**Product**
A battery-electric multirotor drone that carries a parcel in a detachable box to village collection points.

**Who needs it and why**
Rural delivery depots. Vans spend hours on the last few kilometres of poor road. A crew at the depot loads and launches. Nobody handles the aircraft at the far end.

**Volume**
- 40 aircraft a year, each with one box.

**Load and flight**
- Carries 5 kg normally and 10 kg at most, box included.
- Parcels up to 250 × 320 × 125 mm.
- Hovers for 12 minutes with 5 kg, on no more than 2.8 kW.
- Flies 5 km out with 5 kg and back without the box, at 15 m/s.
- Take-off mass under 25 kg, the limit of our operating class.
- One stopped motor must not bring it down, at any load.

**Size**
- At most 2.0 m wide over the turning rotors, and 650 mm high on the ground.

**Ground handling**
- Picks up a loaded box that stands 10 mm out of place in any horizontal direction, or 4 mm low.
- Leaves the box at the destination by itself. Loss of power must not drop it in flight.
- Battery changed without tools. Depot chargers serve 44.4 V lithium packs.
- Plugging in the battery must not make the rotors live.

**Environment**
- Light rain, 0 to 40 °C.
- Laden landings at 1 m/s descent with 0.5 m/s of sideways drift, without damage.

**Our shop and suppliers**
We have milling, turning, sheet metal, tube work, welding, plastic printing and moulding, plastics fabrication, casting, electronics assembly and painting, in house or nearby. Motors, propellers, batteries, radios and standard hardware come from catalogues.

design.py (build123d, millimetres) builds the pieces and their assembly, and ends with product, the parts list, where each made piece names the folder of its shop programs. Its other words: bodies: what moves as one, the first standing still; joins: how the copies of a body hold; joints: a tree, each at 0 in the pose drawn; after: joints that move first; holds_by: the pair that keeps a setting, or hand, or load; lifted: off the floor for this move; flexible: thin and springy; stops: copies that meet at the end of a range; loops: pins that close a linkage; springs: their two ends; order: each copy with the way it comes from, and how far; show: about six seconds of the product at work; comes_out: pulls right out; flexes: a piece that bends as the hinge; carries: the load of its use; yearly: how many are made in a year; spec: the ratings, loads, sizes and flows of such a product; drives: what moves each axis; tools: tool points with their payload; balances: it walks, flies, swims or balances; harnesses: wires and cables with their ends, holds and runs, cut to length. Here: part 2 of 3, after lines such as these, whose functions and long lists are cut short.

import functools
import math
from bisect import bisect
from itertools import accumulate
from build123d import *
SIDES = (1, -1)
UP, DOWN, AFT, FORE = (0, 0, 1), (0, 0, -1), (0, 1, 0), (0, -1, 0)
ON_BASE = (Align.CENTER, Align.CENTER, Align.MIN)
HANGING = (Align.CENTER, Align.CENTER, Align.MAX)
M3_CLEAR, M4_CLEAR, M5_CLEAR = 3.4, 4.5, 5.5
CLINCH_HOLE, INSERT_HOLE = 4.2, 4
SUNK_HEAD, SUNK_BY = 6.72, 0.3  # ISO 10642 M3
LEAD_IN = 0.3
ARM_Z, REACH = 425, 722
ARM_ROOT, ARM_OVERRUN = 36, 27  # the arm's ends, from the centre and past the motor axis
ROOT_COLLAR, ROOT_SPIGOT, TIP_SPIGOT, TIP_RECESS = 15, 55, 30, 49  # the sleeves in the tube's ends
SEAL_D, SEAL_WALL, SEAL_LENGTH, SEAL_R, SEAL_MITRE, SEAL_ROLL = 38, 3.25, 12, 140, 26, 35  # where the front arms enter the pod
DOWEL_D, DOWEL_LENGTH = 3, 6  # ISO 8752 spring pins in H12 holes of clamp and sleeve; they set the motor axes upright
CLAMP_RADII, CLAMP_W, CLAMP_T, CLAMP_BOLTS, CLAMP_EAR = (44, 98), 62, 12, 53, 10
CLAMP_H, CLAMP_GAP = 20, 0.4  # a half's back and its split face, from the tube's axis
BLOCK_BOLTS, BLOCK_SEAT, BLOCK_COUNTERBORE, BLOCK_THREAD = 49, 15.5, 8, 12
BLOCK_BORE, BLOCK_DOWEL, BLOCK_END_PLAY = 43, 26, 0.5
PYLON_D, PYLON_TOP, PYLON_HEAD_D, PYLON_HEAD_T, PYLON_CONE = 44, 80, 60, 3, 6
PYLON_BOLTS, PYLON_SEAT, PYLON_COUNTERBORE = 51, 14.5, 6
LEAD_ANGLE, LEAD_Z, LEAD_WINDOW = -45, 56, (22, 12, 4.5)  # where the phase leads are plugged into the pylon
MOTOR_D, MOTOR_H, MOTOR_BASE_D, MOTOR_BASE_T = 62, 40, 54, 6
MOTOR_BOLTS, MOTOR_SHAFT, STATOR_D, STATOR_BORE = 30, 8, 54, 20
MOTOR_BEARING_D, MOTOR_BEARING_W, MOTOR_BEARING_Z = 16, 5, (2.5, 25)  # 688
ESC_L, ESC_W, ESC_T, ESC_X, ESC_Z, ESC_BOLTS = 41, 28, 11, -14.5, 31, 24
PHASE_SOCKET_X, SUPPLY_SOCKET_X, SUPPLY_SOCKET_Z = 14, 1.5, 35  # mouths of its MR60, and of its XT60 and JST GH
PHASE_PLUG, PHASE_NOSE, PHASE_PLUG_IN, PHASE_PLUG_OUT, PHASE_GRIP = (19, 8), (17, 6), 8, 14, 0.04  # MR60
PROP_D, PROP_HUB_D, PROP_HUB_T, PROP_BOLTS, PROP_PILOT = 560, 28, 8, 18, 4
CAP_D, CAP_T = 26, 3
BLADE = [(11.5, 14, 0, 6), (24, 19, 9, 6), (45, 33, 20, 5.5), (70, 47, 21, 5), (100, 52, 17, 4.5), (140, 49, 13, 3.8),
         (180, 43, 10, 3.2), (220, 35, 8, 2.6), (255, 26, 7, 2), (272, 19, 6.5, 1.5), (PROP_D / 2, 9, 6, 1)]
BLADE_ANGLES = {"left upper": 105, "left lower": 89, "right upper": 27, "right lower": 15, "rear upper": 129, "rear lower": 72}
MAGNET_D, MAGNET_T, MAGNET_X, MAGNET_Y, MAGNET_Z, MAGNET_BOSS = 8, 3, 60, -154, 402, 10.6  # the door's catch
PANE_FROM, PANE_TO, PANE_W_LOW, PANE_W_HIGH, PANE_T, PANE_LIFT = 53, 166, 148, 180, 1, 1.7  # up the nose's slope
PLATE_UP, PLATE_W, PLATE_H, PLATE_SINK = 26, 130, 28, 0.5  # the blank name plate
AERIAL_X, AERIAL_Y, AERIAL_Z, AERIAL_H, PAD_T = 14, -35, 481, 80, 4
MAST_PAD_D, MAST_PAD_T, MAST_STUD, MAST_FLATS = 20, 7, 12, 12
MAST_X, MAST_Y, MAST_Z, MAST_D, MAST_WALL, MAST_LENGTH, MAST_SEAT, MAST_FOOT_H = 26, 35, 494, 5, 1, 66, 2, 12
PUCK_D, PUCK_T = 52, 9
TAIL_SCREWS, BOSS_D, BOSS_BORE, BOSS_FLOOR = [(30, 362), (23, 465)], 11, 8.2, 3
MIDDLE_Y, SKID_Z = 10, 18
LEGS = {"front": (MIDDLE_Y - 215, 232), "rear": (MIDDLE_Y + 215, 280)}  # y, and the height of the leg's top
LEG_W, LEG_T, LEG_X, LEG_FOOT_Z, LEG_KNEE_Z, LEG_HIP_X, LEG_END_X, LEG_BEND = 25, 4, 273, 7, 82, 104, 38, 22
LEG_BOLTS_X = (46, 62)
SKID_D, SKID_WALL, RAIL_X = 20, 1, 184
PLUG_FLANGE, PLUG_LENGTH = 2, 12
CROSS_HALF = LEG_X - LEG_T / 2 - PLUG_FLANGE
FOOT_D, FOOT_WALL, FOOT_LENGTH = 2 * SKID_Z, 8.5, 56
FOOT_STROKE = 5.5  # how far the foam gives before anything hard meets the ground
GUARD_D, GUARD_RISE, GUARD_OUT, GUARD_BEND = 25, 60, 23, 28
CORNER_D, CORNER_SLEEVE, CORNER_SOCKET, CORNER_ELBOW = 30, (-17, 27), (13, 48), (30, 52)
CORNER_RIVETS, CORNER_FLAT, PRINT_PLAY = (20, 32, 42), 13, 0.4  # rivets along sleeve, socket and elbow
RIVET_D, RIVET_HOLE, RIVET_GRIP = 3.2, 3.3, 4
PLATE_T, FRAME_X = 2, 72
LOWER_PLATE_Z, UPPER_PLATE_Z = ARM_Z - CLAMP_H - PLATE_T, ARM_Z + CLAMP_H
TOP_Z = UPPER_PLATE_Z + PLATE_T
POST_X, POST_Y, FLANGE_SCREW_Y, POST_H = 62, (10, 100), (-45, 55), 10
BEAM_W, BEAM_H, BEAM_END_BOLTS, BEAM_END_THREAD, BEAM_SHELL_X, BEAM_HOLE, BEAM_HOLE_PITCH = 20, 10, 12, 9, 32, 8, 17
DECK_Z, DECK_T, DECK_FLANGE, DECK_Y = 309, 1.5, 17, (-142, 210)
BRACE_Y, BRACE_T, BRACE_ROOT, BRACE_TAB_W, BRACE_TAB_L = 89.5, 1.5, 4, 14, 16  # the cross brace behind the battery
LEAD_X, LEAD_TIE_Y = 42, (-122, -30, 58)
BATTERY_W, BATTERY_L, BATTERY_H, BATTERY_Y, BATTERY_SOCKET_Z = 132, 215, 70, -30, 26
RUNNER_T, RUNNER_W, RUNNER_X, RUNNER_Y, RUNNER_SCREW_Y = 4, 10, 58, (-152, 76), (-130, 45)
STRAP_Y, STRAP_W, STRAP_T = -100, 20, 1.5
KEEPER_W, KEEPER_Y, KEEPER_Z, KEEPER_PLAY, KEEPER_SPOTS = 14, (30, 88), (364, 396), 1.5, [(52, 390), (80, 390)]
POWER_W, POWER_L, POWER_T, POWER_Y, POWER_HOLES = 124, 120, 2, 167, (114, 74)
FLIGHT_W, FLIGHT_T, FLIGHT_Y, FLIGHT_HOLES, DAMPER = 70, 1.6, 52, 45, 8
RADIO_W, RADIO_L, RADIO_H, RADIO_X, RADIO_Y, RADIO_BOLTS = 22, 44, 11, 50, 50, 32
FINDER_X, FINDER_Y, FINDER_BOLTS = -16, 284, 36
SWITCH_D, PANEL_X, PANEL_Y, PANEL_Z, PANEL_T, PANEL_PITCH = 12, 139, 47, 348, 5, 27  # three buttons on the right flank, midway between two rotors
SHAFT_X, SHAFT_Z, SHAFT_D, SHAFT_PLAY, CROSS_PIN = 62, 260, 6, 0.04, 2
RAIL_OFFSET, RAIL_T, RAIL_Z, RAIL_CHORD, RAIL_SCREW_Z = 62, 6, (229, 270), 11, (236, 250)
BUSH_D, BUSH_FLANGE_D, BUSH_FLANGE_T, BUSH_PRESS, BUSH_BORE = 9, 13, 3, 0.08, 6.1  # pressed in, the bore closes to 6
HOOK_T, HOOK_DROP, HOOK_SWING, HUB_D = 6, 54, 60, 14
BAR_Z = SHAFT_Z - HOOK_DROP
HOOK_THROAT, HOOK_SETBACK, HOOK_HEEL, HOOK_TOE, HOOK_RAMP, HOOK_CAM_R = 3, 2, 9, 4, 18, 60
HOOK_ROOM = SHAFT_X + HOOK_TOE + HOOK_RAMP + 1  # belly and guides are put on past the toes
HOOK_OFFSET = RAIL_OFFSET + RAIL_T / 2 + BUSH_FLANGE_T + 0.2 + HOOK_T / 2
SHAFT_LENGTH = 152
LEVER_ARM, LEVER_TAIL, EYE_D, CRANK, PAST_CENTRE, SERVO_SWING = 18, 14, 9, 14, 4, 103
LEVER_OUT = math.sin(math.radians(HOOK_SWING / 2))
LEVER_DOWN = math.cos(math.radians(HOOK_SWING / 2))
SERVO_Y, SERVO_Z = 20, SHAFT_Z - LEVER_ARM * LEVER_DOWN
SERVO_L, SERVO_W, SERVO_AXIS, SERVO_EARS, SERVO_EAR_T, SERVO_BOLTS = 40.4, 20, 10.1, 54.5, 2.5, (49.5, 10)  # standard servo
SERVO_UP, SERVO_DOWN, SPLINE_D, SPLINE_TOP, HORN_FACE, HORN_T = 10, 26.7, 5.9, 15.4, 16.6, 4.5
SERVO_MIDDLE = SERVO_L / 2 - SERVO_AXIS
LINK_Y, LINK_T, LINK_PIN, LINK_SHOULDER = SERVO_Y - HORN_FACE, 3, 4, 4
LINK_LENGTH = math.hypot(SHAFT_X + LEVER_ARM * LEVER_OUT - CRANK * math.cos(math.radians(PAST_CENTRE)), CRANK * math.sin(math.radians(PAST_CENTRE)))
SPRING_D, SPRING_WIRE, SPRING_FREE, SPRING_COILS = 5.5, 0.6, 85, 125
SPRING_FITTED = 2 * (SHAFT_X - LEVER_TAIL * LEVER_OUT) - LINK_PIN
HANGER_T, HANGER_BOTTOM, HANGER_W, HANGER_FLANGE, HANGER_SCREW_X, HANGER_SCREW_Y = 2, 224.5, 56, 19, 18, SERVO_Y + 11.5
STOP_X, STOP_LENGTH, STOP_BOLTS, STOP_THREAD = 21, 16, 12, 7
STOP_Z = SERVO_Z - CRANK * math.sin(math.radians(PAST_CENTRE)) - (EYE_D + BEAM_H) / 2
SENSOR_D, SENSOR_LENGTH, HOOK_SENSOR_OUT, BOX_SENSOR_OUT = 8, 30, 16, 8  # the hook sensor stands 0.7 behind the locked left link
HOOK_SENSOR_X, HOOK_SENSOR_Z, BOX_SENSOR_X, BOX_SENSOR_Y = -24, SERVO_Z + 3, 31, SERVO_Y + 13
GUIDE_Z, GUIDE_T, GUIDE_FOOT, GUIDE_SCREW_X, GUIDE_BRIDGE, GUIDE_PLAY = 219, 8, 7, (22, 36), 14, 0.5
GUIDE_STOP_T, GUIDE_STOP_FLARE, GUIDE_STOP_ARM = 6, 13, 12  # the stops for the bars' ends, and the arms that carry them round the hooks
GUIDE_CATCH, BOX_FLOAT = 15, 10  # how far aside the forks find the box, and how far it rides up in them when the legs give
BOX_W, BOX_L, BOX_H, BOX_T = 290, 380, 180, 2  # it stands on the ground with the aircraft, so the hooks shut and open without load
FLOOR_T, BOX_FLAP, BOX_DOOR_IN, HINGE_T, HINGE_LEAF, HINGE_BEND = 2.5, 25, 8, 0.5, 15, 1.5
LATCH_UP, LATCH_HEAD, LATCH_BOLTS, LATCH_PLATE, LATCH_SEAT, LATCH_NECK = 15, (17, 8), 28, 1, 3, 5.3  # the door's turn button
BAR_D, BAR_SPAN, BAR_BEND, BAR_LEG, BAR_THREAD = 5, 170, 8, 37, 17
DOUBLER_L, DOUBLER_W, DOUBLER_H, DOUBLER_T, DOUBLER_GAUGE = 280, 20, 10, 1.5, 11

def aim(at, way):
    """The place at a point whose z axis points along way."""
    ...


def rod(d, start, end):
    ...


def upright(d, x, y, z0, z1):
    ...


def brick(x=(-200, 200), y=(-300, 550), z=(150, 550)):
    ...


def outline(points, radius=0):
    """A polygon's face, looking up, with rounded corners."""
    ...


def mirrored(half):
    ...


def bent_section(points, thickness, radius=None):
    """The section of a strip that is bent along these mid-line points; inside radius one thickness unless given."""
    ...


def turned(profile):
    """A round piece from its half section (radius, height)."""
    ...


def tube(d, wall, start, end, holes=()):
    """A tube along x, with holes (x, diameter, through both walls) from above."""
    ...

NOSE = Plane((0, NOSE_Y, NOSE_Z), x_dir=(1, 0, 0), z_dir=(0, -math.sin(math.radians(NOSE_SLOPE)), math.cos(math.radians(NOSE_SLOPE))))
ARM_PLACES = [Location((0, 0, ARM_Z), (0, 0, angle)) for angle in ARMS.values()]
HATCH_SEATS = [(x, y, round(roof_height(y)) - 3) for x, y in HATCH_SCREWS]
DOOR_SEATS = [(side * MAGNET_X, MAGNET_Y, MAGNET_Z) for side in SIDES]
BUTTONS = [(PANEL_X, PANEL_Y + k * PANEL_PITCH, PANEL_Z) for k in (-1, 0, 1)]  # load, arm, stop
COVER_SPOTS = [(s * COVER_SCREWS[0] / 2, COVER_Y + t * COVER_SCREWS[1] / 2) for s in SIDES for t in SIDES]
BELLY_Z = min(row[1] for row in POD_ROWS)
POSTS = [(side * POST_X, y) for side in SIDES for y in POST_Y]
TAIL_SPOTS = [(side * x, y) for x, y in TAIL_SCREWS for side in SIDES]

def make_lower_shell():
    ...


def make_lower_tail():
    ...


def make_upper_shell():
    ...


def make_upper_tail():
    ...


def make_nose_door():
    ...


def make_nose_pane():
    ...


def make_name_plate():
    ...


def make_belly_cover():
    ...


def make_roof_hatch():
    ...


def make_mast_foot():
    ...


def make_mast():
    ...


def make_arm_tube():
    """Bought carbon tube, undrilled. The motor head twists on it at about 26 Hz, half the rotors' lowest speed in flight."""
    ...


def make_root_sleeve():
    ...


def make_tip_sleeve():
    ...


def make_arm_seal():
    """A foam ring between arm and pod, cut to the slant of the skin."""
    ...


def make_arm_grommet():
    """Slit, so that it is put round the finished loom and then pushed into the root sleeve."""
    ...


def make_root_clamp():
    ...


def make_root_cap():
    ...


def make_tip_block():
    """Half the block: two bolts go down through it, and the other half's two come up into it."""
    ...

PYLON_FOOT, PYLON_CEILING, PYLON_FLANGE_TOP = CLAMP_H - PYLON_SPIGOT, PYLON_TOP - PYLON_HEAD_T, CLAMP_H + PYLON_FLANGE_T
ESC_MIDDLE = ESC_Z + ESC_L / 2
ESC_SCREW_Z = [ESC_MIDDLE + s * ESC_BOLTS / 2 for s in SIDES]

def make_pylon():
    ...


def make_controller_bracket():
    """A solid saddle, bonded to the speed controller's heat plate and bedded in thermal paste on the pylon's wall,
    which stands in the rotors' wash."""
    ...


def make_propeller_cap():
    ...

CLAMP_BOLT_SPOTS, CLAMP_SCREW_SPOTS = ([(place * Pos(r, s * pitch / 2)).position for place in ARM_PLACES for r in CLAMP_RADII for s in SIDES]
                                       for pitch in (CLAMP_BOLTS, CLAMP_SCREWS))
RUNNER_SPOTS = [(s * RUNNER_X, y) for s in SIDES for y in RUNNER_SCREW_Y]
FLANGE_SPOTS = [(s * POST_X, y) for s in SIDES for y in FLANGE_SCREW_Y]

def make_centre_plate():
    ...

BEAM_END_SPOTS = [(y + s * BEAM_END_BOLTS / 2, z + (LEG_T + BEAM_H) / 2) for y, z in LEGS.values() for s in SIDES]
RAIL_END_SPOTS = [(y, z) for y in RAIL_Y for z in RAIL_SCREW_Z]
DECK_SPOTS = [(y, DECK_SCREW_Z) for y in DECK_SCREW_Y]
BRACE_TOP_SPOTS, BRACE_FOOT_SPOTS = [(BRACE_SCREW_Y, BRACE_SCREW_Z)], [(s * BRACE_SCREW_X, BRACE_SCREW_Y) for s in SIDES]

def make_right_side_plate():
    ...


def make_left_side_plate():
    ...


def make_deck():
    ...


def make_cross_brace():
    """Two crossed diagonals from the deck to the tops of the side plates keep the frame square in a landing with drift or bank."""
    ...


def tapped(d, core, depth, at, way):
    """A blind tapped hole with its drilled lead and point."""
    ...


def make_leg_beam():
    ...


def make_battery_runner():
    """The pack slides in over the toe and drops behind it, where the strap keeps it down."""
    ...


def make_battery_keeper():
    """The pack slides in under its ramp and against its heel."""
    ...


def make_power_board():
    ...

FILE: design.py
# ---------------------------------------------------------------- undercarriage

def leg_line(which):
    top = LEGS[which][1]
    return [(LEG_X, LEG_FOOT_Z), (LEG_X, LEG_KNEE_Z), (LEG_HIP_X, top), (LEG_END_X, top)]


def leg(which):
    with BuildPart() as bar:
        with BuildSketch(Plane.XZ):
            add(bent_section(leg_line(which), LEG_T, LEG_BEND - LEG_T / 2))
        extrude(amount=LEG_W / 2, both=True)
        with Locations(*[(x, 0, LEGS[which][1] + LEG_T / 2) for x in LEG_BOLTS_X]):
            Hole(M4_CLEAR / 2, LEG_T)
        add(rod(M5_CLEAR, (LEG_X - LEG_T, 0, SKID_Z), (LEG_X + LEG_T, 0, SKID_Z)), mode=Mode.SUBTRACT)
    return bar.part


def make_front_leg():
    return leg("front")


def make_rear_leg():
    return leg("rear")


SKID_HALF = LEGS["rear"][0] - MIDDLE_Y - CORNER_SOCKET[0]
GUARD_HALF = RAIL_X - CORNER_ELBOW[0]
CROSS_HOLES = [(s * (RAIL_X + CORNER_RIVETS[0]), RIVET_HOLE, False) for s in SIDES]
SKID_HOLES = [(s * (SKID_HALF + CORNER_SOCKET[0] - CORNER_RIVETS[1]), RIVET_HOLE, False) for s in SIDES]
GUARD_HOLES = [(s * (RAIL_X - CORNER_RIVETS[2]), RIVET_HOLE, False) for s in SIDES]
CORNER_SEATS = [(CORNER_RIVETS[0], 0, CORNER_FLAT), (0, CORNER_RIVETS[1], CORNER_FLAT), (-CORNER_RIVETS[2], -GUARD_OUT, GUARD_RISE + GUARD_D / 2 - SKID_WALL + RIVET_GRIP)]


def make_cross_tube():
    return tube(SKID_D, SKID_WALL, -CROSS_HALF, CROSS_HALF, CROSS_HOLES)


def make_skid_tube():
    return tube(SKID_D, SKID_WALL, -SKID_HALF, SKID_HALF, SKID_HOLES)


def make_guard_tube():
    return tube(GUARD_D, SKID_WALL, -GUARD_HALF, GUARD_HALF, GUARD_HOLES)


def make_right_corner():
    """Front right and rear left: a sleeve on the cross tube, a socket for the skid and an elbow up to the guard tube."""
    hub, fin, sole = 2 * CORNER_FLAT + 1, BOX_W / 2 + GUIDE_CATCH - RAIL_X, FOOT_STROKE - SKID_Z
    with BuildPart() as corner:
        with BuildLine(Plane.XZ.offset(GUARD_OUT)) as elbow:
            FilletPolyline((0, 0), (0, GUARD_RISE), (-CORNER_ELBOW[1], GUARD_RISE), radius=GUARD_BEND)
        with BuildSketch():
            with Locations((0, -GUARD_OUT)):
                Circle(CORNER_D / 2)
                Circle(GUARD_D / 2 - SKID_WALL, mode=Mode.SUBTRACT)
        sweep(path=elbow.line)
        heel = upright(CORNER_D, 0, -GUARD_OUT, sole, 0)
        add(heel.fillet(9, heel.edges().sort_by(Axis.Z)[:1]))
        add(rod(hub - 3, (0, -GUARD_OUT, 0), (0, 0, 0)))
        add(rod(hub, (0, 0, 0), (0, CORNER_SOCKET[1], 0)))
        add(rod(hub + 1, (CORNER_SLEEVE[0], 0, 0), (CORNER_SLEEVE[1], 0, 0)))
        with BuildSketch(Plane.XZ.offset(-CORNER_SOCKET[1])):  # a fin that steers the box to within reach of the forks
            add(outline([(-6, -11), (fin, 7), (fin, 11), (-6, 11)]))
        extrude(amount=6)
        split(bisect_by=Plane.XY.offset(sole))
        for d, start, end in ((SKID_D, (CORNER_SLEEVE[1] + 1, 0, 0), (CORNER_SLEEVE[0], 0, 0)), (SKID_D, (0, CORNER_SOCKET[0], 0), (0, CORNER_SOCKET[1], 0)),
                              (GUARD_D, (-CORNER_ELBOW[0], -GUARD_OUT, GUARD_RISE), (-CORNER_ELBOW[1], -GUARD_OUT, GUARD_RISE))):
            r, way = (d + PRINT_PLAY) / 2, Vector(start) - Vector(end)
            add(aim(end, way) * turned([(0, 0), (r + 0.6, 0), (r, 0.6), (r, way.length), (0, way.length)]), mode=Mode.SUBTRACT)
        for x, y, z in CORNER_SEATS:
            add(upright(9, x, y, z - 2, z))
            add(upright(7.5, x, y, z, z + 3) + upright(RIVET_HOLE, x, y, z - 5, z + 1), mode=Mode.SUBTRACT)
    return corner.part


def make_left_corner():
    with BuildPart() as corner:
        add(make_right_corner())
        mirror(about=Plane.YZ, mode=Mode.REPLACE)
    return corner.part


PLUG_R = SKID_D / 2 - SKID_WALL - 0.05


def make_tube_plug():
    return turned([(2.5, -PLUG_LENGTH), (PLUG_R - 0.5, -PLUG_LENGTH), (PLUG_R, 0.5 - PLUG_LENGTH), (PLUG_R, 0), (SKID_D / 2, 0), (SKID_D / 2, PLUG_FLANGE), (2.5, PLUG_FLANGE)])


def make_foot():
    return tube(FOOT_D, FOOT_WALL, -FOOT_LENGTH, 0)


# ---------------------------------------------------------------- cargo release

RAIL_THREAD = 7


def rail_outline():
    low, high = RAIL_Z[0] - SHAFT_Z, RAIL_Z[1] - SHAFT_Z
    with BuildSketch() as rail:
        add(outline(mirrored([(FRAME_X, low), (FRAME_X, high), (SHAFT_X - 9, high), (SHAFT_X - 9, low + RAIL_CHORD)])))
        fillet(rail.vertices().filter_by(lambda v: abs(v.X) < SHAFT_X), 6)
    return rail.face()


RAIL_TAPS = [((s * FRAME_X, z - SHAFT_Z, 0), (-s, 0, 0)) for s in SIDES for z in RAIL_SCREW_Z]
RAIL_FEET = [Vector(s * x, RAIL_Z[0] - SHAFT_Z, 0) for s in SIDES for x in GUIDE_SCREW_X]


def make_release_rail():
    with BuildPart() as rail:
        extrude(rail_outline(), amount=RAIL_T / 2, both=True)
        with GridLocations(2 * SHAFT_X, 0, 2, 1):
            Hole(BUSH_D / 2)
        add([tapped(3, 2.5, RAIL_THREAD, at, way) for at, way in RAIL_TAPS], mode=Mode.SUBTRACT)
        add([rod(3, at, at + (0, RAIL_CHORD, 0)) for at in RAIL_FEET], mode=Mode.SUBTRACT)
    return rail.part


BUSH_R = (BUSH_D + BUSH_PRESS) / 2


def make_bush():
    return turned([(BUSH_BORE / 2, -RAIL_T), (BUSH_R - LEAD_IN, -RAIL_T), (BUSH_R, 0.8 - RAIL_T), (BUSH_R, 0), (BUSH_FLANGE_D / 2, 0),
                   (BUSH_FLANGE_D / 2, BUSH_FLANGE_T), (BUSH_BORE / 2, BUSH_FLANGE_T)])


LEVER_Y = LINK_Y + HOOK_T / 2
SHAFT_PINS = (-HOOK_OFFSET, LEVER_Y - MIDDLE_Y, HOOK_OFFSET)


def make_hook_shaft():
    with BuildPart() as shaft:
        Cylinder((SHAFT_D - SHAFT_PLAY) / 2, SHAFT_LENGTH)
        chamfer(shaft.edges().filter_by(GeomType.CIRCLE), 0.5)
        add([rod(CROSS_PIN, (-SHAFT_D, 0, z), (SHAFT_D, 0, z)) for z in SHAFT_PINS], mode=Mode.SUBTRACT)
    return shaft.part


def hook_outline():
    """The toe points to +x, and carries the bar plumb under the shaft, so that the load can't turn it.
    The long toe is a cam that picks up a bar 5 low, on uneven ground, and the throat is set back so that the hook never closes on the bar."""
    seat = -HOOK_DROP - BAR_D / 2
    back, throat, tip, hub = -HOOK_SETBACK, seat + HOOK_THROAT, HOOK_TOE + HOOK_RAMP, HUB_D / 2
    with BuildSketch() as hook:
        with BuildLine():
            CenterArc((0, 0), hub, 0, 180)
            Polyline((-hub, 0), (-hub, -8), (back - HOOK_HEEL, throat + 14), (back - HOOK_HEEL, throat))
            CenterArc((back, throat), HOOK_HEEL, 180, 90)
            sole = Polyline((back, throat - HOOK_HEEL), (tip, seat - 3.5), (tip, seat - 1.5))
            cam = RadiusArc(sole @ 1, (HOOK_TOE, seat), HOOK_CAM_R)
            Line(cam @ 1, (back, seat))
            CenterArc((back, throat), HOOK_THROAT, 180, 90)
            FilletPolyline((back - HOOK_THROAT, throat), (back - HOOK_THROAT, throat + 14), (hub, -8), (hub, 0), radius=10)
        make_face()
    return hook.face()


def make_hook():
    with BuildPart() as hook:
        extrude(hook_outline(), amount=HOOK_T / 2, both=True)
        Hole(SHAFT_D / 2)
        add(rod(CROSS_PIN, (-HUB_D, 0, 0), (HUB_D, 0, 0)), mode=Mode.SUBTRACT)
    return hook.part


LEVER_EYES = [(LEVER_ARM * LEVER_OUT, -LEVER_ARM * LEVER_DOWN), (-LEVER_TAIL * LEVER_OUT, LEVER_TAIL * LEVER_DOWN)]


def lever_outline():
    with BuildSketch() as lever:
        SlotCenterPoint((Vector(LEVER_EYES[0]) + Vector(LEVER_EYES[1])) / 2, LEVER_EYES[0], EYE_D)
        Circle(HUB_D / 2)
        fillet(lever.vertices().filter_by(lambda v: abs(math.hypot(v.X, v.Y) - HUB_D / 2) < 0.01 and abs(v.Y) > 0.01), 3)
    return lever.face()


def make_lever():
    with BuildPart() as lever:
        extrude(lever_outline(), amount=HOOK_T / 2, both=True)
        Hole(SHAFT_D / 2)
        with Locations(*LEVER_EYES):
            Hole(1.5)
        add(rod(CROSS_PIN, (-HUB_D, 0, 0), (HUB_D, 0, 0)), mode=Mode.SUBTRACT)
    return lever.part


def make_link():
    with BuildPart() as link:
        with BuildSketch():
            SlotCenterToCenter(LINK_LENGTH, EYE_D + 1)
            with GridLocations(LINK_LENGTH, 0, 2, 1):
                Circle(LINK_PIN / 2, mode=Mode.SUBTRACT)
        extrude(amount=LINK_T)
    return link.part


FACING_FORE = Plane.XZ.location
HORN_PLACE = Pos(0, SERVO_Y, SERVO_Z) * FACING_FORE * Rot(0, 0, -PAST_CENTRE)
STOP_SPOTS = [(STOP_X + s * STOP_BOLTS / 2, STOP_Z) for s in SIDES]
SERVO_SPOTS = [(s * SERVO_BOLTS[1] / 2, SERVO_Z + SERVO_MIDDLE + t * SERVO_BOLTS[0] / 2) for s in SIDES for t in SIDES]


def make_horn_stop():
    """The horn lies on it just past dead centre, where a pull on the hooks presses it on harder."""
    with BuildPart() as stop:
        Box(STOP_LENGTH, BEAM_W, BEAM_H, align=(Align.MIN, Align.CENTER, Align.CENTER))
        add([tapped(3, 2.5, STOP_THREAD, (0, s * STOP_BOLTS / 2, 0), (1, 0, 0)) for s in SIDES], mode=Mode.SUBTRACT)
    return stop.part


def make_servo_hanger():
    """Hangs from the deck with the servo, its stop and both sensors."""
    t, half = HANGER_T, HANGER_W / 2
    y, top, low = SERVO_Y + t / 2, DECK_Z - DECK_T, HANGER_BOTTOM
    tab0, tab1, wing = BOX_SENSOR_X - 11, BOX_SENSOR_X + 11, HOOK_SENSOR_X - 10
    with BuildPart() as hanger:
        with BuildSketch(Plane.XZ.offset(-SERVO_Y)):
            add(outline([(half, top - 6), (-half, top - 6), (-half, SERVO_Z + 22), (wing, HOOK_SENSOR_Z + 7), (wing, HOOK_SENSOR_Z - 7),
                         (-half, low), (tab0 - 2, low), (tab0 - 2, low + 6), (tab1, low + 6), (tab1, SERVO_Z), (half, SERVO_Z + 22)]))
            with Locations((0, SERVO_Z + SERVO_MIDDLE)):
                Rectangle(SERVO_W + 0.5, SERVO_L + 0.5, mode=Mode.SUBTRACT)
            with Locations((-SERVO_W / 2, SERVO_Z - 6)):  # notch for the lead
                Rectangle(5, 5, mode=Mode.SUBTRACT)
            with Locations(*SERVO_SPOTS):
                Circle(M4_CLEAR / 2, mode=Mode.SUBTRACT)
            with Locations(*STOP_SPOTS):
                Circle(M3_CLEAR / 2, mode=Mode.SUBTRACT)
            with Locations((HOOK_SENSOR_X, HOOK_SENSOR_Z)):
                Circle(SENSOR_D / 2 + 0.2, mode=Mode.SUBTRACT)
        extrude(amount=-t)
        with BuildSketch(Plane.YZ):
            add(bent_section([(y, top - 6), (y, top - t / 2), (SERVO_Y + HANGER_FLANGE, top - t / 2)], t))
        extrude(amount=half, both=True)
        with BuildSketch(Plane.YZ.offset(tab0)):
            add(bent_section([(y, low + 6), (y, low + t / 2), (BOX_SENSOR_Y + 9, low + t / 2)], t))
        extrude(amount=tab1 - tab0, dir=(1, 0, 0))
        with Locations(*[(s * HANGER_SCREW_X, HANGER_SCREW_Y, top) for s in SIDES]):
            Hole(CLINCH_HOLE / 2, t)
        with Locations((BOX_SENSOR_X, BOX_SENSOR_Y, low + t)):
            Hole(SENSOR_D / 2 + 0.2, t)
    return hanger.part


def make_box_guide():
    """Two funnelled forks that centre the catch bars and keep them from following the hooks, each with a flared stop for the bar's end.
    Origin at the bars' height; the stops lie toward -y."""
    top, rail, low = GUIDE_Z - BAR_Z, RAIL_Z[0] - BAR_Z, BOX_H + BOX_FLOAT - BAR_Z
    slot, half = BAR_D / 2 + GUIDE_PLAY, GUIDE_T / 2
    mouth, edge, stop = slot + GUIDE_CATCH, slot + GUIDE_CATCH + 3, RAIL_OFFSET - BAR_SPAN / 2 - slot
    back = stop - GUIDE_STOP_T
    fork = [(-edge, top - GUIDE_FOOT), *mirrored([(-edge, low), (-mouth, low), (-slot, low + GUIDE_CATCH), (-slot, BOX_FLOAT)]), (edge, top),
            *mirrored([(GUIDE_BRIDGE, top), (GUIDE_BRIDGE, rail)])]
    with BuildPart() as guide:
        with BuildSketch(Plane.XZ):
            add(outline(mirrored([(SHAFT_X + x, z) for x, z in fork])))
            with Locations((0, BOX_FLOAT)), GridLocations(2 * SHAFT_X, 0, 2, 1):
                Circle(slot, mode=Mode.SUBTRACT)
        extrude(amount=half, both=True)
        for s in SIDES:
            with BuildSketch(Plane.YZ.offset(s * SHAFT_X)):
                add(outline([(stop, top), (stop, -4), (stop - GUIDE_STOP_FLARE, low), (back - GUIDE_STOP_FLARE, low), (back, -3), (back, top)]))
            extrude(amount=mouth, both=True)
            add(brick((s * (SHAFT_X + 2 * slot), s * (HOOK_ROOM + GUIDE_STOP_ARM)), (back, half), (1, top)))
        with Locations((0, RAIL_OFFSET - HOOK_OFFSET)):
            Box(2 * HOOK_ROOM, HOOK_T + 2, 2 * top, mode=Mode.SUBTRACT)
        with Locations(*[(s * x, 0, top) for s in SIDES for x in GUIDE_SCREW_X]):
            Hole(M3_CLEAR / 2)
    return guide.part


# ---------------------------------------------------------------- cargo box, origin in the middle of its top

BAR_SPOTS = [(s * SHAFT_X, t * BAR_SPAN / 2) for s in SIDES for t in SIDES]
BOX_DOOR_Y, HINGE_Z, LATCH_Z = BOX_L / 2 - BOX_DOOR_IN, -BOX_T - HINGE_T, LATCH_UP - BOX_H
SILL_FACE = BOX_DOOR_Y - BOX_T - LATCH_SEAT


def make_box_hood():
    """Top, sides and front from one sheet."""
    t = BOX_T
    x, y = (BOX_W - t) / 2, (t - BOX_L) / 2
    with BuildPart() as hood:
        with BuildSketch(Plane.XZ.offset(-BOX_L / 2)):
            add(bent_section([(-x, -BOX_H), (-x, -t / 2), (x, -t / 2), (x, -BOX_H)], t))
        extrude(amount=BOX_L - 2.5 * t, dir=FORE)
        with BuildSketch(Plane.YZ):
            add(bent_section([(y, -BOX_H), (y, -t / 2), (y + 3 * t, -t / 2)], t))
        extrude(amount=BOX_W / 2 - 2.5 * t, both=True)
        # below the corner reliefs the walls meet
        add(brick((-BOX_W / 2, BOX_W / 2), (y - t / 2, y + t / 2), (-BOX_H, -2.5 * t)))
        add([brick((s * x - t / 2, s * x + t / 2), (y + t / 2 + 0.3, 0), (-BOX_H, -2.5 * t)) for s in SIDES])
        with Locations(*BAR_SPOTS):
            Hole(M5_CLEAR / 2, t)
    return hood.part


def make_box_floor():
    """A tray: three flaps are welded into the hood, and the fourth is the door's sill."""
    t = FLOOR_T
    x, y, sill = (BOX_W - t) / 2 - BOX_T, BOX_T - (BOX_L - t) / 2, SILL_FACE - t / 2
    with BuildPart() as floor:
        with BuildSketch(Plane.XZ.offset(2.5 * t - sill)):
            add(bent_section([(-x, BOX_FLAP), (-x, t / 2), (x, t / 2), (x, BOX_FLAP)], t))
        extrude(amount=sill - y - 5 * t, dir=FORE)
        with BuildSketch(Plane.YZ):
            add(bent_section([(y, BOX_FLAP), (y, t / 2), (sill, t / 2), (sill, BOX_FLAP)], t))
        extrude(amount=BOX_W / 2 - 4 * BOX_T, both=True)
        add([rod(M3_CLEAR, (s * LATCH_BOLTS / 2, sill - t, LATCH_UP), (s * LATCH_BOLTS / 2, sill + t, LATCH_UP)) for s in SIDES], mode=Mode.SUBTRACT)
    return floor.part


def make_box_door():
    """A flap in the rear end, whose slot goes over the turn button on the sill; origin at the slot."""
    half = BOX_W / 2 - BOX_T - 1
    with BuildPart() as door:
        with BuildSketch():
            add(outline(mirrored([(half, 2 - LATCH_UP), (half, HINGE_Z - HINGE_BEND - LATCH_Z)]), 2))
            SlotOverall(LATCH_HEAD[0] + 2, LATCH_HEAD[1] + 1.5, mode=Mode.SUBTRACT)
            with Locations((0, 35)):  # finger hole
                Circle(10, mode=Mode.SUBTRACT)
        extrude(amount=BOX_T)
    return door.part


def make_door_hinge():
    """A strip of film, welded under the top and onto the door."""
    y, z = BOX_DOOR_Y + HINGE_T / 2, HINGE_Z + HINGE_T / 2
    with BuildPart() as strip:
        with BuildSketch(Plane.YZ):
            add(bent_section([(y - HINGE_LEAF, z), (y, z), (y, z - HINGE_LEAF)], HINGE_T, HINGE_BEND))
        extrude(amount=BOX_W / 2 - 3 * BOX_T, both=True)
    return strip.part


def make_box_doubler():
    """An angle under the top, which carries the walls' load in to the catch bars."""
    w, h, t = DOUBLER_W, DOUBLER_H, DOUBLER_T
    with BuildPart() as angle:
        with BuildSketch(Plane.YZ):
            add(outline([(0, 0), (w, 0), (w, t), (t, t), (t, h), (0, h)]))
        extrude(amount=DOUBLER_L / 2, both=True)
        with Locations(*[(s * SHAFT_X, DOUBLER_GAUGE) for s in SIDES]):
            Hole(M5_CLEAR / 2)
    return angle.part


def make_catch_bar():
    half = BAR_SPAN / 2
    with BuildPart() as bar:
        with BuildLine(Plane.YZ) as path:
            FilletPolyline((-half, -BAR_LEG), (-half, 0), (half, 0), (half, -BAR_LEG), radius=BAR_BEND)
        with BuildSketch(Plane((0, -half, -BAR_LEG))):
            Circle(BAR_D / 2)
        sweep(path=path.line)
    return bar.part


# ---------------------------------------------------------------- bought units

def make_motor_base():
    with BuildPart() as base:
        Cylinder(MOTOR_BASE_D / 2, MOTOR_BASE_T, align=ON_BASE)
        chamfer(base.edges().sort_by(Axis.Z)[0], 1)
        Cylinder(STATOR_BORE / 2, MOTOR_BEARING_Z[1] + MOTOR_BEARING_W, align=ON_BASE)
        with Locations((MOTOR_BASE_D / 2 - 2, 0, 1)):  # lead outlet
            Box(6, 12, MOTOR_BASE_T - 1, align=ON_BASE)
        with BuildSketch():
            with PolarLocations(MOTOR_BOLTS / 2, 4, 45):
                Circle(2)
            with PolarLocations(19, 3, 90, 270):
                SlotOverall(14, 7, rotation=90)
        extrude(amount=MOTOR_BASE_T, mode=Mode.SUBTRACT)
        Hole(MOTOR_BEARING_D / 2 - 1)
        add([upright(MOTOR_BEARING_D, 0, 0, 0, MOTOR_BEARING_Z[0] + MOTOR_BEARING_W), upright(MOTOR_BEARING_D, 0, 0, MOTOR_BEARING_Z[1], MOTOR_H)], mode=Mode.SUBTRACT)
    return base.part


def make_motor_stator():
    with BuildPart() as stator:
        with Locations((0, 0, 18.5)):
            Cylinder(17, 18)
            with PolarLocations(21, 24):  # wound teeth
                Box(9, 3.8, 22)
            with PolarLocations(STATOR_D / 2 - 1, 24):  # tooth tips
                Box(1.6, 5.4, 18)
        Hole(STATOR_BORE / 2)
    return stator.part


def make_motor_bell():
    r, shaft = MOTOR_D / 2, MOTOR_SHAFT / 2 - 0.02
    clip, shoulder = MOTOR_BEARING_Z[0] - 0.1, MOTOR_BEARING_Z[1] + MOTOR_BEARING_W + 0.1
    with BuildPart() as bell:
        with BuildSketch(Plane.XZ):
            add(outline([(0, 0.6), (shaft, 0.6), (shaft, clip - 0.8), (3.5, clip - 0.8), (3.5, clip), (shaft, clip), (shaft, shoulder), (5.2, shoulder), (5.2, 32), (24, 32),
                         (r - 1.7, 30), (r - 1.7, 7), (r, 7), (r, 31), (r - 7, 35), (14, 36), (13, MOTOR_H), (PROP_PILOT / 2 - 0.02, MOTOR_H),
                         (PROP_PILOT / 2 - 0.02, MOTOR_H + 9.5), (1.5, MOTOR_H + 10), (0, MOTOR_H + 10)]))
        revolve(axis=Axis.Z)
        with Locations((0, 0, 18.5)), PolarLocations(STATOR_D / 2 + 1.5, 28):  # magnets
            Box(2.4, 5, 18)
        with BuildSketch(Plane.XY.offset(31)):
            with PolarLocations(19.5, 6):
                SlotOverall(13, 6.5, rotation=90)
        extrude(amount=6, mode=Mode.SUBTRACT)
        with Locations((0, 0, MOTOR_H)), PolarLocations(PROP_BOLTS / 2, 4):
            Hole(1.5, 7)
    return bell.part


def ring(outside, bore, height):
    with BuildPart() as piece:
        Cylinder(outside / 2, height, align=ON_BASE)
        Hole(bore / 2)
    return piece.part


def make_motor_bearing():
    return ring(MOTOR_BEARING_D, MOTOR_SHAFT, MOTOR_BEARING_W)


def make_motor_clip():
    return ring(11, 7, 0.8)


def propeller(hand):
    """hand 1 turns anticlockwise seen from above, -1 clockwise; both blow downward."""
    foil = [(1, 0.06), (0.7, 0.5), (0.35, 0.72), (0.1, 0.48), (0, 0), (0.1, -0.28), (0.35, -0.28), (0.7, -0.12), (1, -0.06)]
    sections = []
    for radius, chord, angle, thick in BLADE:
        points = [Vector(radius, hand * (0.42 - u) * chord, (v - 0.2) * thick).rotate(Axis.X, hand * angle) for u, v in foil]
        sections.append(Wire([Edge.make_spline(points, parameters=[0, 3, 6.5, 9.3, 11, 12.7, 15.5, 19, 22]), Edge.make_line(points[-1], points[0])]))
    with BuildPart() as prop:
        Cylinder(PROP_HUB_D / 2, PROP_HUB_T, rotation=(0, 0, 90))
        with PolarLocations(0, 2):
            add(Solid.make_loft(sections))
        Hole(PROP_PILOT / 2, PROP_HUB_T)
        with PolarLocations(PROP_BOLTS / 2, 4):
            Hole(1.6, PROP_HUB_T)
    return prop.part


def make_upper_propeller():
    return propeller(-1)


def make_lower_propeller():
    return propeller(1)


PHASE_MOUTH = Plane((PHASE_SOCKET_X, 0, LEAD_Z), x_dir=AFT, z_dir=(1, 0, 0))


def make_phase_plug():
    with BuildPart() as plug:
        for size, length in ((PHASE_PLUG, PHASE_PLUG_OUT), (PHASE_NOSE, -PHASE_PLUG_IN)):
            with BuildSketch():
                SlotOverall(*size)
            extrude(amount=length)
    return plug.part


def make_speed_controller():
    face = ESC_X + ESC_T
    with BuildPart() as esc:
        add(brick((ESC_X, face), (-ESC_W / 2, ESC_W / 2), (ESC_Z, ESC_Z + ESC_L)))
        fillet(esc.edges().filter_by(Axis.X), 2)
        with BuildSketch(Plane.YZ.offset(face)):  # MR60 socket
            with Locations((0, LEAD_Z)):
                SlotOverall(*PHASE_PLUG)
        extrude(amount=PHASE_SOCKET_X - face)
        with BuildSketch(PHASE_MOUTH):
            SlotOverall(*[size - PHASE_GRIP for size in PHASE_NOSE])
        extrude(amount=-PHASE_PLUG_IN, mode=Mode.SUBTRACT)
        add(brick((face, 2 * SUPPLY_SOCKET_X - face), (1 - ESC_W / 2, ESC_W / 2 - 1), (SUPPLY_SOCKET_Z, SUPPLY_SOCKET_Z + 14)))  # XT60 and JST GH sockets
        add([rod(3, (ESC_X, 0, z), (ESC_X + 6, 0, z)) for z in ESC_SCREW_Z], mode=Mode.SUBTRACT)
    return esc.part


def make_latch_base():
    with BuildPart() as base:
        for size, height in (((LATCH_BOLTS + 10, 14), LATCH_PLATE), ((21, 13), LATCH_SEAT)):
            with BuildSketch():
                SlotOverall(*size)
            extrude(amount=height)
        Cylinder(LATCH_HEAD[1] / 2, LATCH_NECK, align=ON_BASE)
        Hole(2.55)
        with GridLocations(LATCH_BOLTS, 0, 2, 1):
            Hole(M3_CLEAR / 2)
        Cylinder(4.05, 1.5, align=ON_BASE, mode=Mode.SUBTRACT)
    return base.part


def make_latch_button():
    with BuildPart() as button:
        with BuildSketch(Plane.XY.offset(LATCH_NECK)):
            SlotOverall(*LATCH_HEAD, rotation=90)
        extrude(amount=7)
        fillet(button.edges().group_by(Axis.Z)[-1], 2.5)
        add([upright(5, 0, 0, 0.5, LATCH_NECK), upright(8, 0, 0, 0.5, 1.45)])
    return button.part


def make_battery():
    with BuildPart() as pack:
        Box(BATTERY_W, BATTERY_L, BATTERY_H, align=ON_BASE)
        fillet(pack.edges(), 2)
        with Locations(*[(s * LEAD_X, -BATTERY_L / 2, BATTERY_SOCKET_Z) for s in SIDES]):  # collars of the XT90-S sockets
            Box(25, 4, 14)
        with BuildSketch(Plane.XY.offset(BATTERY_H - 16)):  # webbing handle
            add(bent_section(mirrored([(40, 1 - BATTERY_L / 2), (40, -20 - BATTERY_L / 2)]), STRAP_T, 12))
        extrude(amount=8, both=True)
    return pack.part


def make_battery_strap():
    high = BATTERY_H + RUNNER_T + DECK_T
    with BuildPart() as strap:
        with BuildSketch(Plane.XZ):
            with Locations((0, high / 2)):
                RectangleRounded(BATTERY_W + 2 * STRAP_T, high + 2 * STRAP_T, STRAP_T)
                Rectangle(BATTERY_W, high, mode=Mode.SUBTRACT)
        extrude(amount=STRAP_W / 2, both=True)
    return strap.part

def make_radio():
    with BuildPart() as radio:
        Box(RADIO_W, RADIO_L, RADIO_H, align=ON_BASE)
        fillet(radio.edges().filter_by(Axis.Z), 2)
        with GridLocations(0, RADIO_BOLTS, 1, 2):
            Cylinder(1.5, 6, align=ON_BASE, mode=Mode.SUBTRACT)
    return radio.part


def make_rangefinder():
    with BuildPart() as finder:
        Box(FINDER_BOLTS + 7, 16, 15, align=ON_BASE)
        fillet(finder.edges().filter_by(Axis.Z), 3)
        with GridLocations(13, 0, 2, 1):  # lenses
            Cylinder(5.5, 3, align=HANGING)
        with GridLocations(FINDER_BOLTS, 0, 2, 1):
            Cylinder(1.5, 6, align=ON_BASE, mode=Mode.SUBTRACT)
    return finder.part


def make_push_button():
    return turned([(0, -2.5), (4.5, -2.5), (4.5, -1.5), (6.5, -1.5), (7, 0), (SWITCH_D / 2, 0), (SWITCH_D / 2, 12), (5, 12), (5, 19), (0, 19)])


def make_sensor():
    return turned([(0, 0), (3.3, 0), (SENSOR_D / 2, 1), (SENSOR_D / 2, SENSOR_LENGTH - 3), (2.5, SENSOR_LENGTH), (0, SENSOR_LENGTH)])


def make_satellite_puck():
    r = PUCK_D / 2
    with BuildPart() as puck:
        with BuildSketch(Plane.XZ):
            with BuildLine():
                Polyline((0, PUCK_T + 1), (0, 0), (MAST_D / 2 + 0.05, 0), (MAST_D / 2 + 0.05, -7), (4.5, -7), (6, 1), (r - 2, 1), (r, 3), (r, 5.5))
                ThreePointArc((r, 5.5), (r / 2, PUCK_T), (0, PUCK_T + 1))
            make_face()
        revolve(axis=Axis.Z)
    return puck.part


SMA = 6.35  # 1/4-36 UNS


def make_aerial():
    return turned([(0, 6), (SMA / 2, 6), (SMA / 2, 0), (4.2, 0), (4.2, 10), (3.2, 14), (2.6, AERIAL_H - 1.5), (1.4, AERIAL_H), (0, AERIAL_H)])


def make_aerial_socket():
    return turned([(0, -6), (1.5, -6), (1.5, -2), (4.5, -2), (4.5, 0), (SMA / 2, 0), (SMA / 2, 11), (0, 11)])


def make_damper():
    return turned([(0, -7), (1.5, -7), (1.5, 0), (4, 0), (4, 1.5), (3.4, DAMPER / 2), (4, DAMPER - 1.5), (4, DAMPER), (1.5, DAMPER), (1.5, DAMPER - 4.2), (0, DAMPER - 4.2)])


def make_servo_case():
    with BuildPart() as case:
        with BuildSketch(Plane.XY.offset(-SERVO_DOWN)):
            with Locations((0, SERVO_MIDDLE)):
                RectangleRounded(SERVO_W, SERVO_L, 1)
        extrude(amount=SERVO_DOWN + SERVO_UP)
        with BuildSketch():
            with Locations((0, SERVO_MIDDLE)):
                RectangleRounded(SERVO_W, SERVO_EARS, 1.6)
                with GridLocations(SERVO_BOLTS[1], SERVO_BOLTS[0], 2, 2):
                    Circle(4.4 / 2, mode=Mode.SUBTRACT)
        extrude(amount=SERVO_EAR_T)
        with Locations((0, 0, SERVO_UP)):
            Cylinder(6.5, 1.6, align=ON_BASE)
            Cylinder(SPLINE_D / 2 + 0.05, 1.6, align=ON_BASE, mode=Mode.SUBTRACT)
    return case.part


def make_servo_horn():
    """The output spline with its double horn and screw."""
    with BuildPart() as horn:
        with BuildSketch(Plane.XY.offset(HORN_FACE)):
            SlotCenterToCenter(2 * CRANK, EYE_D)
            Circle(6)
            with GridLocations(2 * CRANK, 0, 2, 1):
                Circle(1.5, mode=Mode.SUBTRACT)
        extrude(amount=-HORN_T)
        add(upright(SPLINE_D, 0, 0, SERVO_UP + 0.05, SPLINE_TOP))
        with Locations((0, 0, HORN_FACE)):
            add(button_screw(3, 2))
    return horn.part


def make_release_spring():
    return ring(SPRING_D, SPRING_D - 2 * SPRING_WIRE, SPRING_FITTED)


# ---------------------------------------------------------------- standard parts

def socket_screw(profile, key, depth):
    with BuildPart() as screw:
        add(turned(profile))
        with BuildSketch(Plane.XY.offset(profile[-1][1])):
            RegularPolygon(key / 2, 6, major_radius=False)
        extrude(amount=-depth, mode=Mode.SUBTRACT)
    return screw.part


def shank(d, length):
    return [(0, -length), (0.38 * d, -length), (d / 2, 0.12 * d - length), (d / 2, 0)]


@functools.cache
def cap_screw(d, length):
    """ISO 4762"""
    r, key = {3: (2.75, 2.5), 4: (3.5, 3)}[d]
    return socket_screw(shank(d, length) + [(r, 0), (r, 0.9 * d), (0.9 * r, d), (0, d)], key, 0.55 * d)


@functools.cache
def button_screw(d, length):
    """ISO 7380"""
    r, k = 0.95 * d, 0.55 * d
    return socket_screw(shank(d, length) + [(r, 0), (r, 0.15 * k), (0.91 * r, 0.4 * k), (0.45 * r, k), (0, k)], {3: 2, 4: 2.5, 5: 3}[d], 0.6 * k)


@functools.cache
def flange_screw(length):
    """ISO 7380-2 M3"""
    return socket_screw(shank(3, length) + [(3.45, 0), (3.45, 0.7), (2.6, 0.7), (1.35, 1.65), (0, 1.65)], 2, 1)


@functools.cache
def sunk_screw(length):
    """ISO 10642 M3"""
    return socket_screw(shank(3, length)[:-1] + [(1.5, 1.5 - SUNK_HEAD / 2), (SUNK_HEAD / 2, 0), (0, 0)], 2, 1.3)


@functools.cache
def shoulder_screw(length, thread, head):
    r = LINK_PIN / 2 - 0.02
    return socket_screw(shank(3, thread) + [(r, 0), (r, length), (head / 2, length), (head / 2, length + 3), (0, length + 3)], 2, 1.5)


def make_blind_rivet():
    """As set, with its mandrel."""
    r, back = RIVET_D / 2, -RIVET_GRIP
    return turned([(0, back - 4.4), (1.4, back - 4.4), (2.3, back - 1.3), (r, back - 0.2), (r, 0), (3.35, 0), (3.35, 0.45), (2.1, 1.05), (1, 1.3), (1, 0.4), (0, 0.4)])


@functools.cache
def nut(d, flats, height, collar=0):
    with BuildPart() as piece:
        with BuildSketch():
            RegularPolygon(flats / 2, 6, major_radius=False)
        extrude(amount=height)
        if collar:
            Cylinder(0.46 * flats, height + collar, align=ON_BASE)
        Hole(d / 2)
    return piece.part


def lock_nut(d):
    """ISO 10511"""
    return nut(d, *{3: (5.5, 2.4, 1.6), 4: (7, 3.2, 1.8), 5: (8, 4.7, 1.5)}[d])


@functools.cache
def clinch_nut():
    return turned([(1.5, -0.9), (2.1, -0.9), (2.1, 0), (3.15, 0), (3.15, 1.5), (1.5, 1.5)])


def make_magnet():
    with BuildPart() as magnet:
        Cylinder(MAGNET_D / 2, MAGNET_T, align=ON_BASE)
        chamfer(magnet.edges().filter_by(GeomType.CIRCLE), 0.2)
    return magnet.part


@functools.cache
def insert():
    return turned([(1.5, -4), (2, -4), (2, 0), (1.5, 0)])


@functools.cache
def standoff(height, stud=0):
    with BuildPart() as post:
        with BuildSketch():
            RegularPolygon(2.75, 6, major_radius=False)
        extrude(amount=height)
        if stud:
            Cylinder(1.5, stud, align=HANGING)
        with Locations((0, 0, height)):
            Hole(1.5, 7 if stud else height)
    return post.part


@functools.cache
def dowel():
    with BuildPart() as pin:
        Cylinder(DOWEL_D / 2, DOWEL_LENGTH, align=ON_BASE)
        chamfer(pin.edges().filter_by(GeomType.CIRCLE), LEAD_IN)
        Hole(DOWEL_D / 2 - 0.6)
        add(brick((0, DOWEL_D), (-0.18, 0.18), (0, DOWEL_LENGTH)), mode=Mode.SUBTRACT)
    return pin.part


def make_spring_pin():
    with BuildPart() as pin:
        add(tube(CROSS_PIN, 0.4, -HUB_D / 2, HUB_D / 2))
        Box(HUB_D, 0.25, CROSS_PIN, align=ON_BASE, mode=Mode.SUBTRACT)
    return pin.part


# ---------------------------------------------------------------- places

def circle_of(places, diameter, z, angles, flipped=False):
    return [place * Rot(0, 0, a) * Pos(diameter / 2, 0, z) * Rot(180 * flipped, 0, 0) for place in places for a in angles]


def level(spots, z, way=UP):
    return [aim((*tuple(spot)[:2], z), way) for spot in spots]


def flanks(spots, x, inward=False):
    return [aim((s * x, y, z), (-s if inward else s, 0, 0)) for s in SIDES for y, z in spots]


SQUARE, DIAGONAL = (0, 90, 180, 270), (45, 135, 225, 315)
BLOCKS = [arm * Pos(REACH, 0, 0) * Rot(roll, 0, 0) for arm in ARM_PLACES for roll in (0, 180)]  # in the order of BLADE_ANGLES
OUTWARD = SIDES * 3
PYLONS = [block * Rot(0, 0, s * LEAD_ANGLE) for block, s in zip(BLOCKS, OUTWARD)]
MOTORS = [pylon * Pos(0, 0, PYLON_TOP) for pylon in PYLONS]
BELLS = [Pos(motor.position) * Rot(0, 0, angle) * Rot(90 - 90 * s, 0, 0) for motor, angle, s in zip(MOTORS, BLADE_ANGLES.values(), OUTWARD)]
PROPS = [Pos((bell * Pos(0, 0, MOTOR_H + PROP_HUB_T / 2)).position) * Rot(0, 0, angle) for bell, angle in zip(BELLS, BLADE_ANGLES.values())]
CLAMPS = [arm * Pos(r, 0, 0) * Rot(roll, 0, 0) * Plane.YZ.location for roll in (180, 0) for arm in ARM_PLACES for r in CLAMP_RADII]
DOWEL_Z = CLAMP_H - DOWEL_LENGTH - 0.2
BUTTON_PLACES = [aim(at, (-1, 0, 0)) for at in BUTTONS]

DECK_UNDER, BATTERY_Z = DECK_Z - DECK_T, DECK_Z + RUNNER_T
POWER_Z, FLIGHT_Z = DECK_Z + POST_H, TOP_Z + DAMPER
HANGER_SPOTS = [(s * HANGER_SCREW_X, HANGER_SCREW_Y) for s in SIDES]
AERIAL_SPOTS = [(s * AERIAL_X, AERIAL_Y) for s in SIDES]

ENDS = [Pos(0, MIDDLE_Y, SKID_Z) * Rot(0, 0, turn) * Pos(0, LEGS["front"][0] - MIDDLE_Y, 0) for turn in (0, 180)]
HANDS = [(s, Rot(0, 0, 90 - 90 * s)) for s in SIDES]
HOOKS = [Pos(s * SHAFT_X, MIDDLE_Y - t * HOOK_OFFSET, SHAFT_Z) * hand * FACING_FORE for s, hand in HANDS for t in SIDES]
LEVERS = [Pos(s * SHAFT_X, LEVER_Y, SHAFT_Z) * hand * FACING_FORE for s, hand in HANDS]
CRANK_PINS = [(HORN_PLACE * Pos(s * CRANK, 0, HORN_FACE)).position for s in SIDES]
LEVER_PINS, SPRING_PINS = ([Vector(s * (SHAFT_X + x), LINK_Y, SHAFT_Z + z) for s in SIDES] for x, z in LEVER_EYES)
SPRING_ENDS = [p + (0, -3, 0) for p in SPRING_PINS]
SENSORS = [Pos(HOOK_SENSOR_X, SERVO_Y, HOOK_SENSOR_Z) * Rot(-90, 0, 90), Pos(BOX_SENSOR_X, BOX_SENSOR_Y, HANGER_BOTTOM)]
BOX = Pos(0, MIDDLE_Y, BOX_H)
LATCH = BOX * Plane((0, SILL_FACE, LATCH_Z), x_dir=(-1, 0, 0), z_dir=AFT).location

if __name__ == "__main__":
    def copies(piece, places):
        return [place * piece for place in places]

    assembly = Compound(children=[
        Location() * make_lower_shell(),  # Lower shell-1
        Location() * make_lower_tail(),  # Lower tail-1
        Location() * make_upper_shell(),  # Upper shell-1
        Location() * make_upper_tail(),  # Upper tail-1
        Location() * make_nose_door(),  # Nose door-1
        NOSE.offset(PANE_LIFT).location * make_nose_pane(),  # Nose pane-1
        NOSE.location * Pos(0, PLATE_UP, -PLATE_SINK) * make_name_plate(),  # Name plate-1
        Location() * make_roof_hatch(),  # Roof hatch-1
        *copies(insert(), [Pos(p) for p in HATCH_SEATS] + level(TAIL_SPOTS, ARM_Z, DOWN)),  # Insert
        *copies(button_screw(3, 8), [Pos(x, y, z + 4) for x, y, z in HATCH_SEATS]),  # Hatch screw
        *copies(make_magnet(), [aim(p, way) for way in (DOWN, UP) for p in DOOR_SEATS]),  # Door magnet
        *copies(flange_screw(8), level(POSTS, TOP_Z + POST_H + BOSS_FLOOR)),  # Roof screw
        *copies(flange_screw(8), level(TAIL_SPOTS, ARM_Z - BOSS_FLOOR, DOWN)),  # Tail screw
        *copies(flange_screw(10), [aim((s * BEAM_SHELL_X, y, z + LEG_T / 2 - BOSS_FLOOR), DOWN) for y, z in LEGS.values() for s in SIDES]),  # Belly screw
        Pos(0, 0, BELLY_Z - PANE_T) * make_belly_cover(),  # Belly cover-1
        *copies(insert(), level(COVER_SPOTS, BELLY_Z, DOWN)),  # Cover insert
        *copies(button_screw(3, 5), level(COVER_SPOTS, BELLY_Z - PANE_T, DOWN)),  # Cover screw
        Pos(MAST_X, MAST_Y, MAST_Z) * make_mast_foot(),  # Mast foot-1
        aim((MAST_X, MAST_Y, MAST_Z - MAST_PAD_T), DOWN) * nut(8, 13, 4),  # Mast nut-1
        Pos(MAST_X, MAST_Y, MAST_Z + MAST_SEAT) * Rot(0, -90, 0) * make_mast(),  # Mast-1
        Pos(MAST_X, MAST_Y, MAST_Z + MAST_SEAT + MAST_LENGTH) * make_satellite_puck(),  # Satellite receiver-1
        *copies(make_aerial_socket(), level(AERIAL_SPOTS, AERIAL_Z - PAD_T)),  # Aerial socket
        *copies(nut(SMA, 8, 2), level(AERIAL_SPOTS, AERIAL_Z)),  # Aerial nut
        *copies(make_aerial(), level(AERIAL_SPOTS, AERIAL_Z + 2)),  # Aerial

        *copies(make_arm_tube(), [arm * Pos(ARM_ROOT + ROOT_COLLAR, 0, 0) for arm in ARM_PLACES]),  # Arm tube
        *copies(make_root_sleeve(), [arm * Pos(ARM_ROOT, 0, 0) * Rot(0, 90, 0) for arm in ARM_PLACES]),  # Root sleeve
        *copies(make_tip_sleeve(), [arm * Pos(REACH + ARM_OVERRUN, 0, 0) * Rot(0, -90, 0) for arm in ARM_PLACES]),  # Tip sleeve
        *copies(make_arm_seal(), [arm * Pos(SEAL_R, 0, 0) * Rot(s * SEAL_ROLL - 90, 0, 0) for arm, s in zip(ARM_PLACES, SIDES)]),  # Arm seal
        *copies(make_arm_grommet(), [arm * Pos(ARM_ROOT, 0, 0) * Rot(0, 90, 180) for arm in ARM_PLACES]),  # Arm grommet
        *copies(make_root_clamp(), CLAMPS[:6]),  # Root clamp
        *copies(make_root_cap(), CLAMPS[6:]),  # Root cap
        *copies(dowel(), [arm * aim((CLAMP_RADII[0], 0, -DOWEL_Z), DOWN) for arm in ARM_PLACES]),  # Root dowel
        *copies(cap_screw(4, 20), level(CLAMP_BOLT_SPOTS, ARM_Z + CLAMP_EAR)),  # Clamp bolt
        *copies(button_screw(4, 8), level(CLAMP_SCREW_SPOTS, LOWER_PLATE_Z, DOWN) + level(CLAMP_SCREW_SPOTS, TOP_Z)),  # Plate screw
        *copies(make_tip_block(), BLOCKS),  # Tip block
        *copies(dowel(), [block * Pos(-BLOCK_DOWEL, 0, DOWEL_Z) for block in BLOCKS]),  # Tip dowel
        *copies(cap_screw(4, 25), [block * Pos(s * BLOCK_BOLTS / 2, BLOCK_BOLTS / 2, BLOCK_SEAT) for block in BLOCKS for s in SIDES]),  # Tip bolt
        *copies(make_pylon(), PYLONS),  # Pylon
        *copies(cap_screw(3, 10), circle_of(PYLONS, PYLON_BOLTS, PYLON_SEAT, SQUARE, True)),  # Pylon screw
        *copies(make_controller_bracket(), [pylon * Pos(0, 0, ESC_MIDDLE) * Rot(0, 0, 90) for pylon in PYLONS]),  # Controller bracket
        *copies(make_speed_controller(), PYLONS),  # Speed controller
        *copies(button_screw(3, 12), [pylon * aim((-PYLON_D / 2, 0, z), (-1, 0, 0)) for pylon in PYLONS for z in ESC_SCREW_Z]),  # Controller screw
        *copies(make_phase_plug(), [pylon * PHASE_MOUTH.location for pylon in PYLONS]),  # Phase plug
        *copies(cap_screw(4, 8), circle_of(PYLONS, MOTOR_BOLTS, PYLON_CEILING, DIAGONAL, True)),  # Motor screw
        *copies(make_motor_base(), MOTORS),  # Motor base
        *copies(make_motor_stator(), MOTORS),  # Motor stator
        *copies(make_motor_bearing(), [motor * Pos(0, 0, z) for motor in MOTORS for z in MOTOR_BEARING_Z]),  # Motor bearing
        *copies(make_motor_bell(), BELLS),  # Motor bell
        *copies(make_motor_clip(), [bell * aim((0, 0, MOTOR_BEARING_Z[0] - 0.1), DOWN) for bell in BELLS]),  # Motor clip
        *copies(make_upper_propeller(), PROPS[::2]),  # Upper propeller
        *copies(make_lower_propeller(), PROPS[1::2]),  # Lower propeller
        *copies(make_propeller_cap(), [bell * Pos(0, 0, MOTOR_H + PROP_HUB_T) for bell in BELLS]),  # Propeller cap
        *copies(cap_screw(3, 16), circle_of(BELLS, PROP_BOLTS, MOTOR_H + PROP_HUB_T + CAP_T, SQUARE)),  # Propeller screw

        *copies(make_centre_plate(), [Pos(0, 0, LOWER_PLATE_Z), Pos(0, 0, UPPER_PLATE_Z)]),  # Centre plate
        Location() * make_right_side_plate(),  # Right side plate-1
        Location() * make_left_side_plate(),  # Left side plate-1
        *copies(clinch_nut(), level(sorted(POSTS + FLANGE_SPOTS, reverse=True), LOWER_PLATE_Z - PLATE_T, DOWN)),  # Flange nut
        *copies(button_screw(3, 8), level(FLANGE_SPOTS, LOWER_PLATE_Z + PLATE_T)),  # Flange screw
        *copies(standoff(2 * CLAMP_H, 6), level(POSTS, LOWER_PLATE_Z + PLATE_T)),  # Frame standoff
        *copies(standoff(POST_H, 6), level(POSTS, TOP_Z)),  # Roof standoff
        Pos(0, 0, DECK_Z) * make_deck(),  # Deck-1
        *copies(clinch_nut(), flanks(DECK_SPOTS, FRAME_X - DECK_T, True)),  # Deck nut
        *copies(button_screw(3, 8), flanks(DECK_SPOTS + RAIL_END_SPOTS, FRAME_X + PLATE_T)),  # Side screw
        Location() * make_cross_brace(),  # Cross brace-1
        *copies(clinch_nut(), flanks(BRACE_TOP_SPOTS, FRAME_X - BRACE_T, True) + level(BRACE_FOOT_SPOTS, DECK_Z + BRACE_T)),  # Brace nut
        *copies(button_screw(3, 6), flanks(BRACE_TOP_SPOTS, FRAME_X + PLATE_T) + level(BRACE_FOOT_SPOTS, DECK_UNDER, DOWN)),  # Brace screw
        *copies(make_leg_beam(), [Pos(0, y, z + (LEG_T + BEAM_H) / 2) for y, z in LEGS.values()]),  # Leg beam
        *copies(button_screw(4, 10), flanks(BEAM_END_SPOTS, FRAME_X + PLATE_T)),  # Beam screw

        Pos(0, BATTERY_Y, BATTERY_Z) * make_battery(),  # Battery-1
        *copies(make_battery_runner(), [Pos(s * RUNNER_X, 0, DECK_Z) for s in SIDES]),  # Battery runner
        *copies(sunk_screw(10), level(RUNNER_SPOTS, BATTERY_Z - SUNK_BY)),  # Runner screw
        *copies(lock_nut(3), level(RUNNER_SPOTS, DECK_UNDER, DOWN)),  # Runner nut
        Pos(0, STRAP_Y, DECK_UNDER) * make_battery_strap(),  # Battery strap-1
        *copies(make_battery_keeper(), [Pos(s * (FRAME_X - KEEPER_W / 2), 0, 0) for s in SIDES]),  # Battery keeper
        *copies(insert(), flanks(KEEPER_SPOTS, FRAME_X)),  # Keeper insert
        *copies(button_screw(3, 6), flanks(KEEPER_SPOTS, FRAME_X + PLATE_T)),  # Keeper screw
        Pos(0, POWER_Y, POWER_Z) * make_power_board(),  # Power board-1
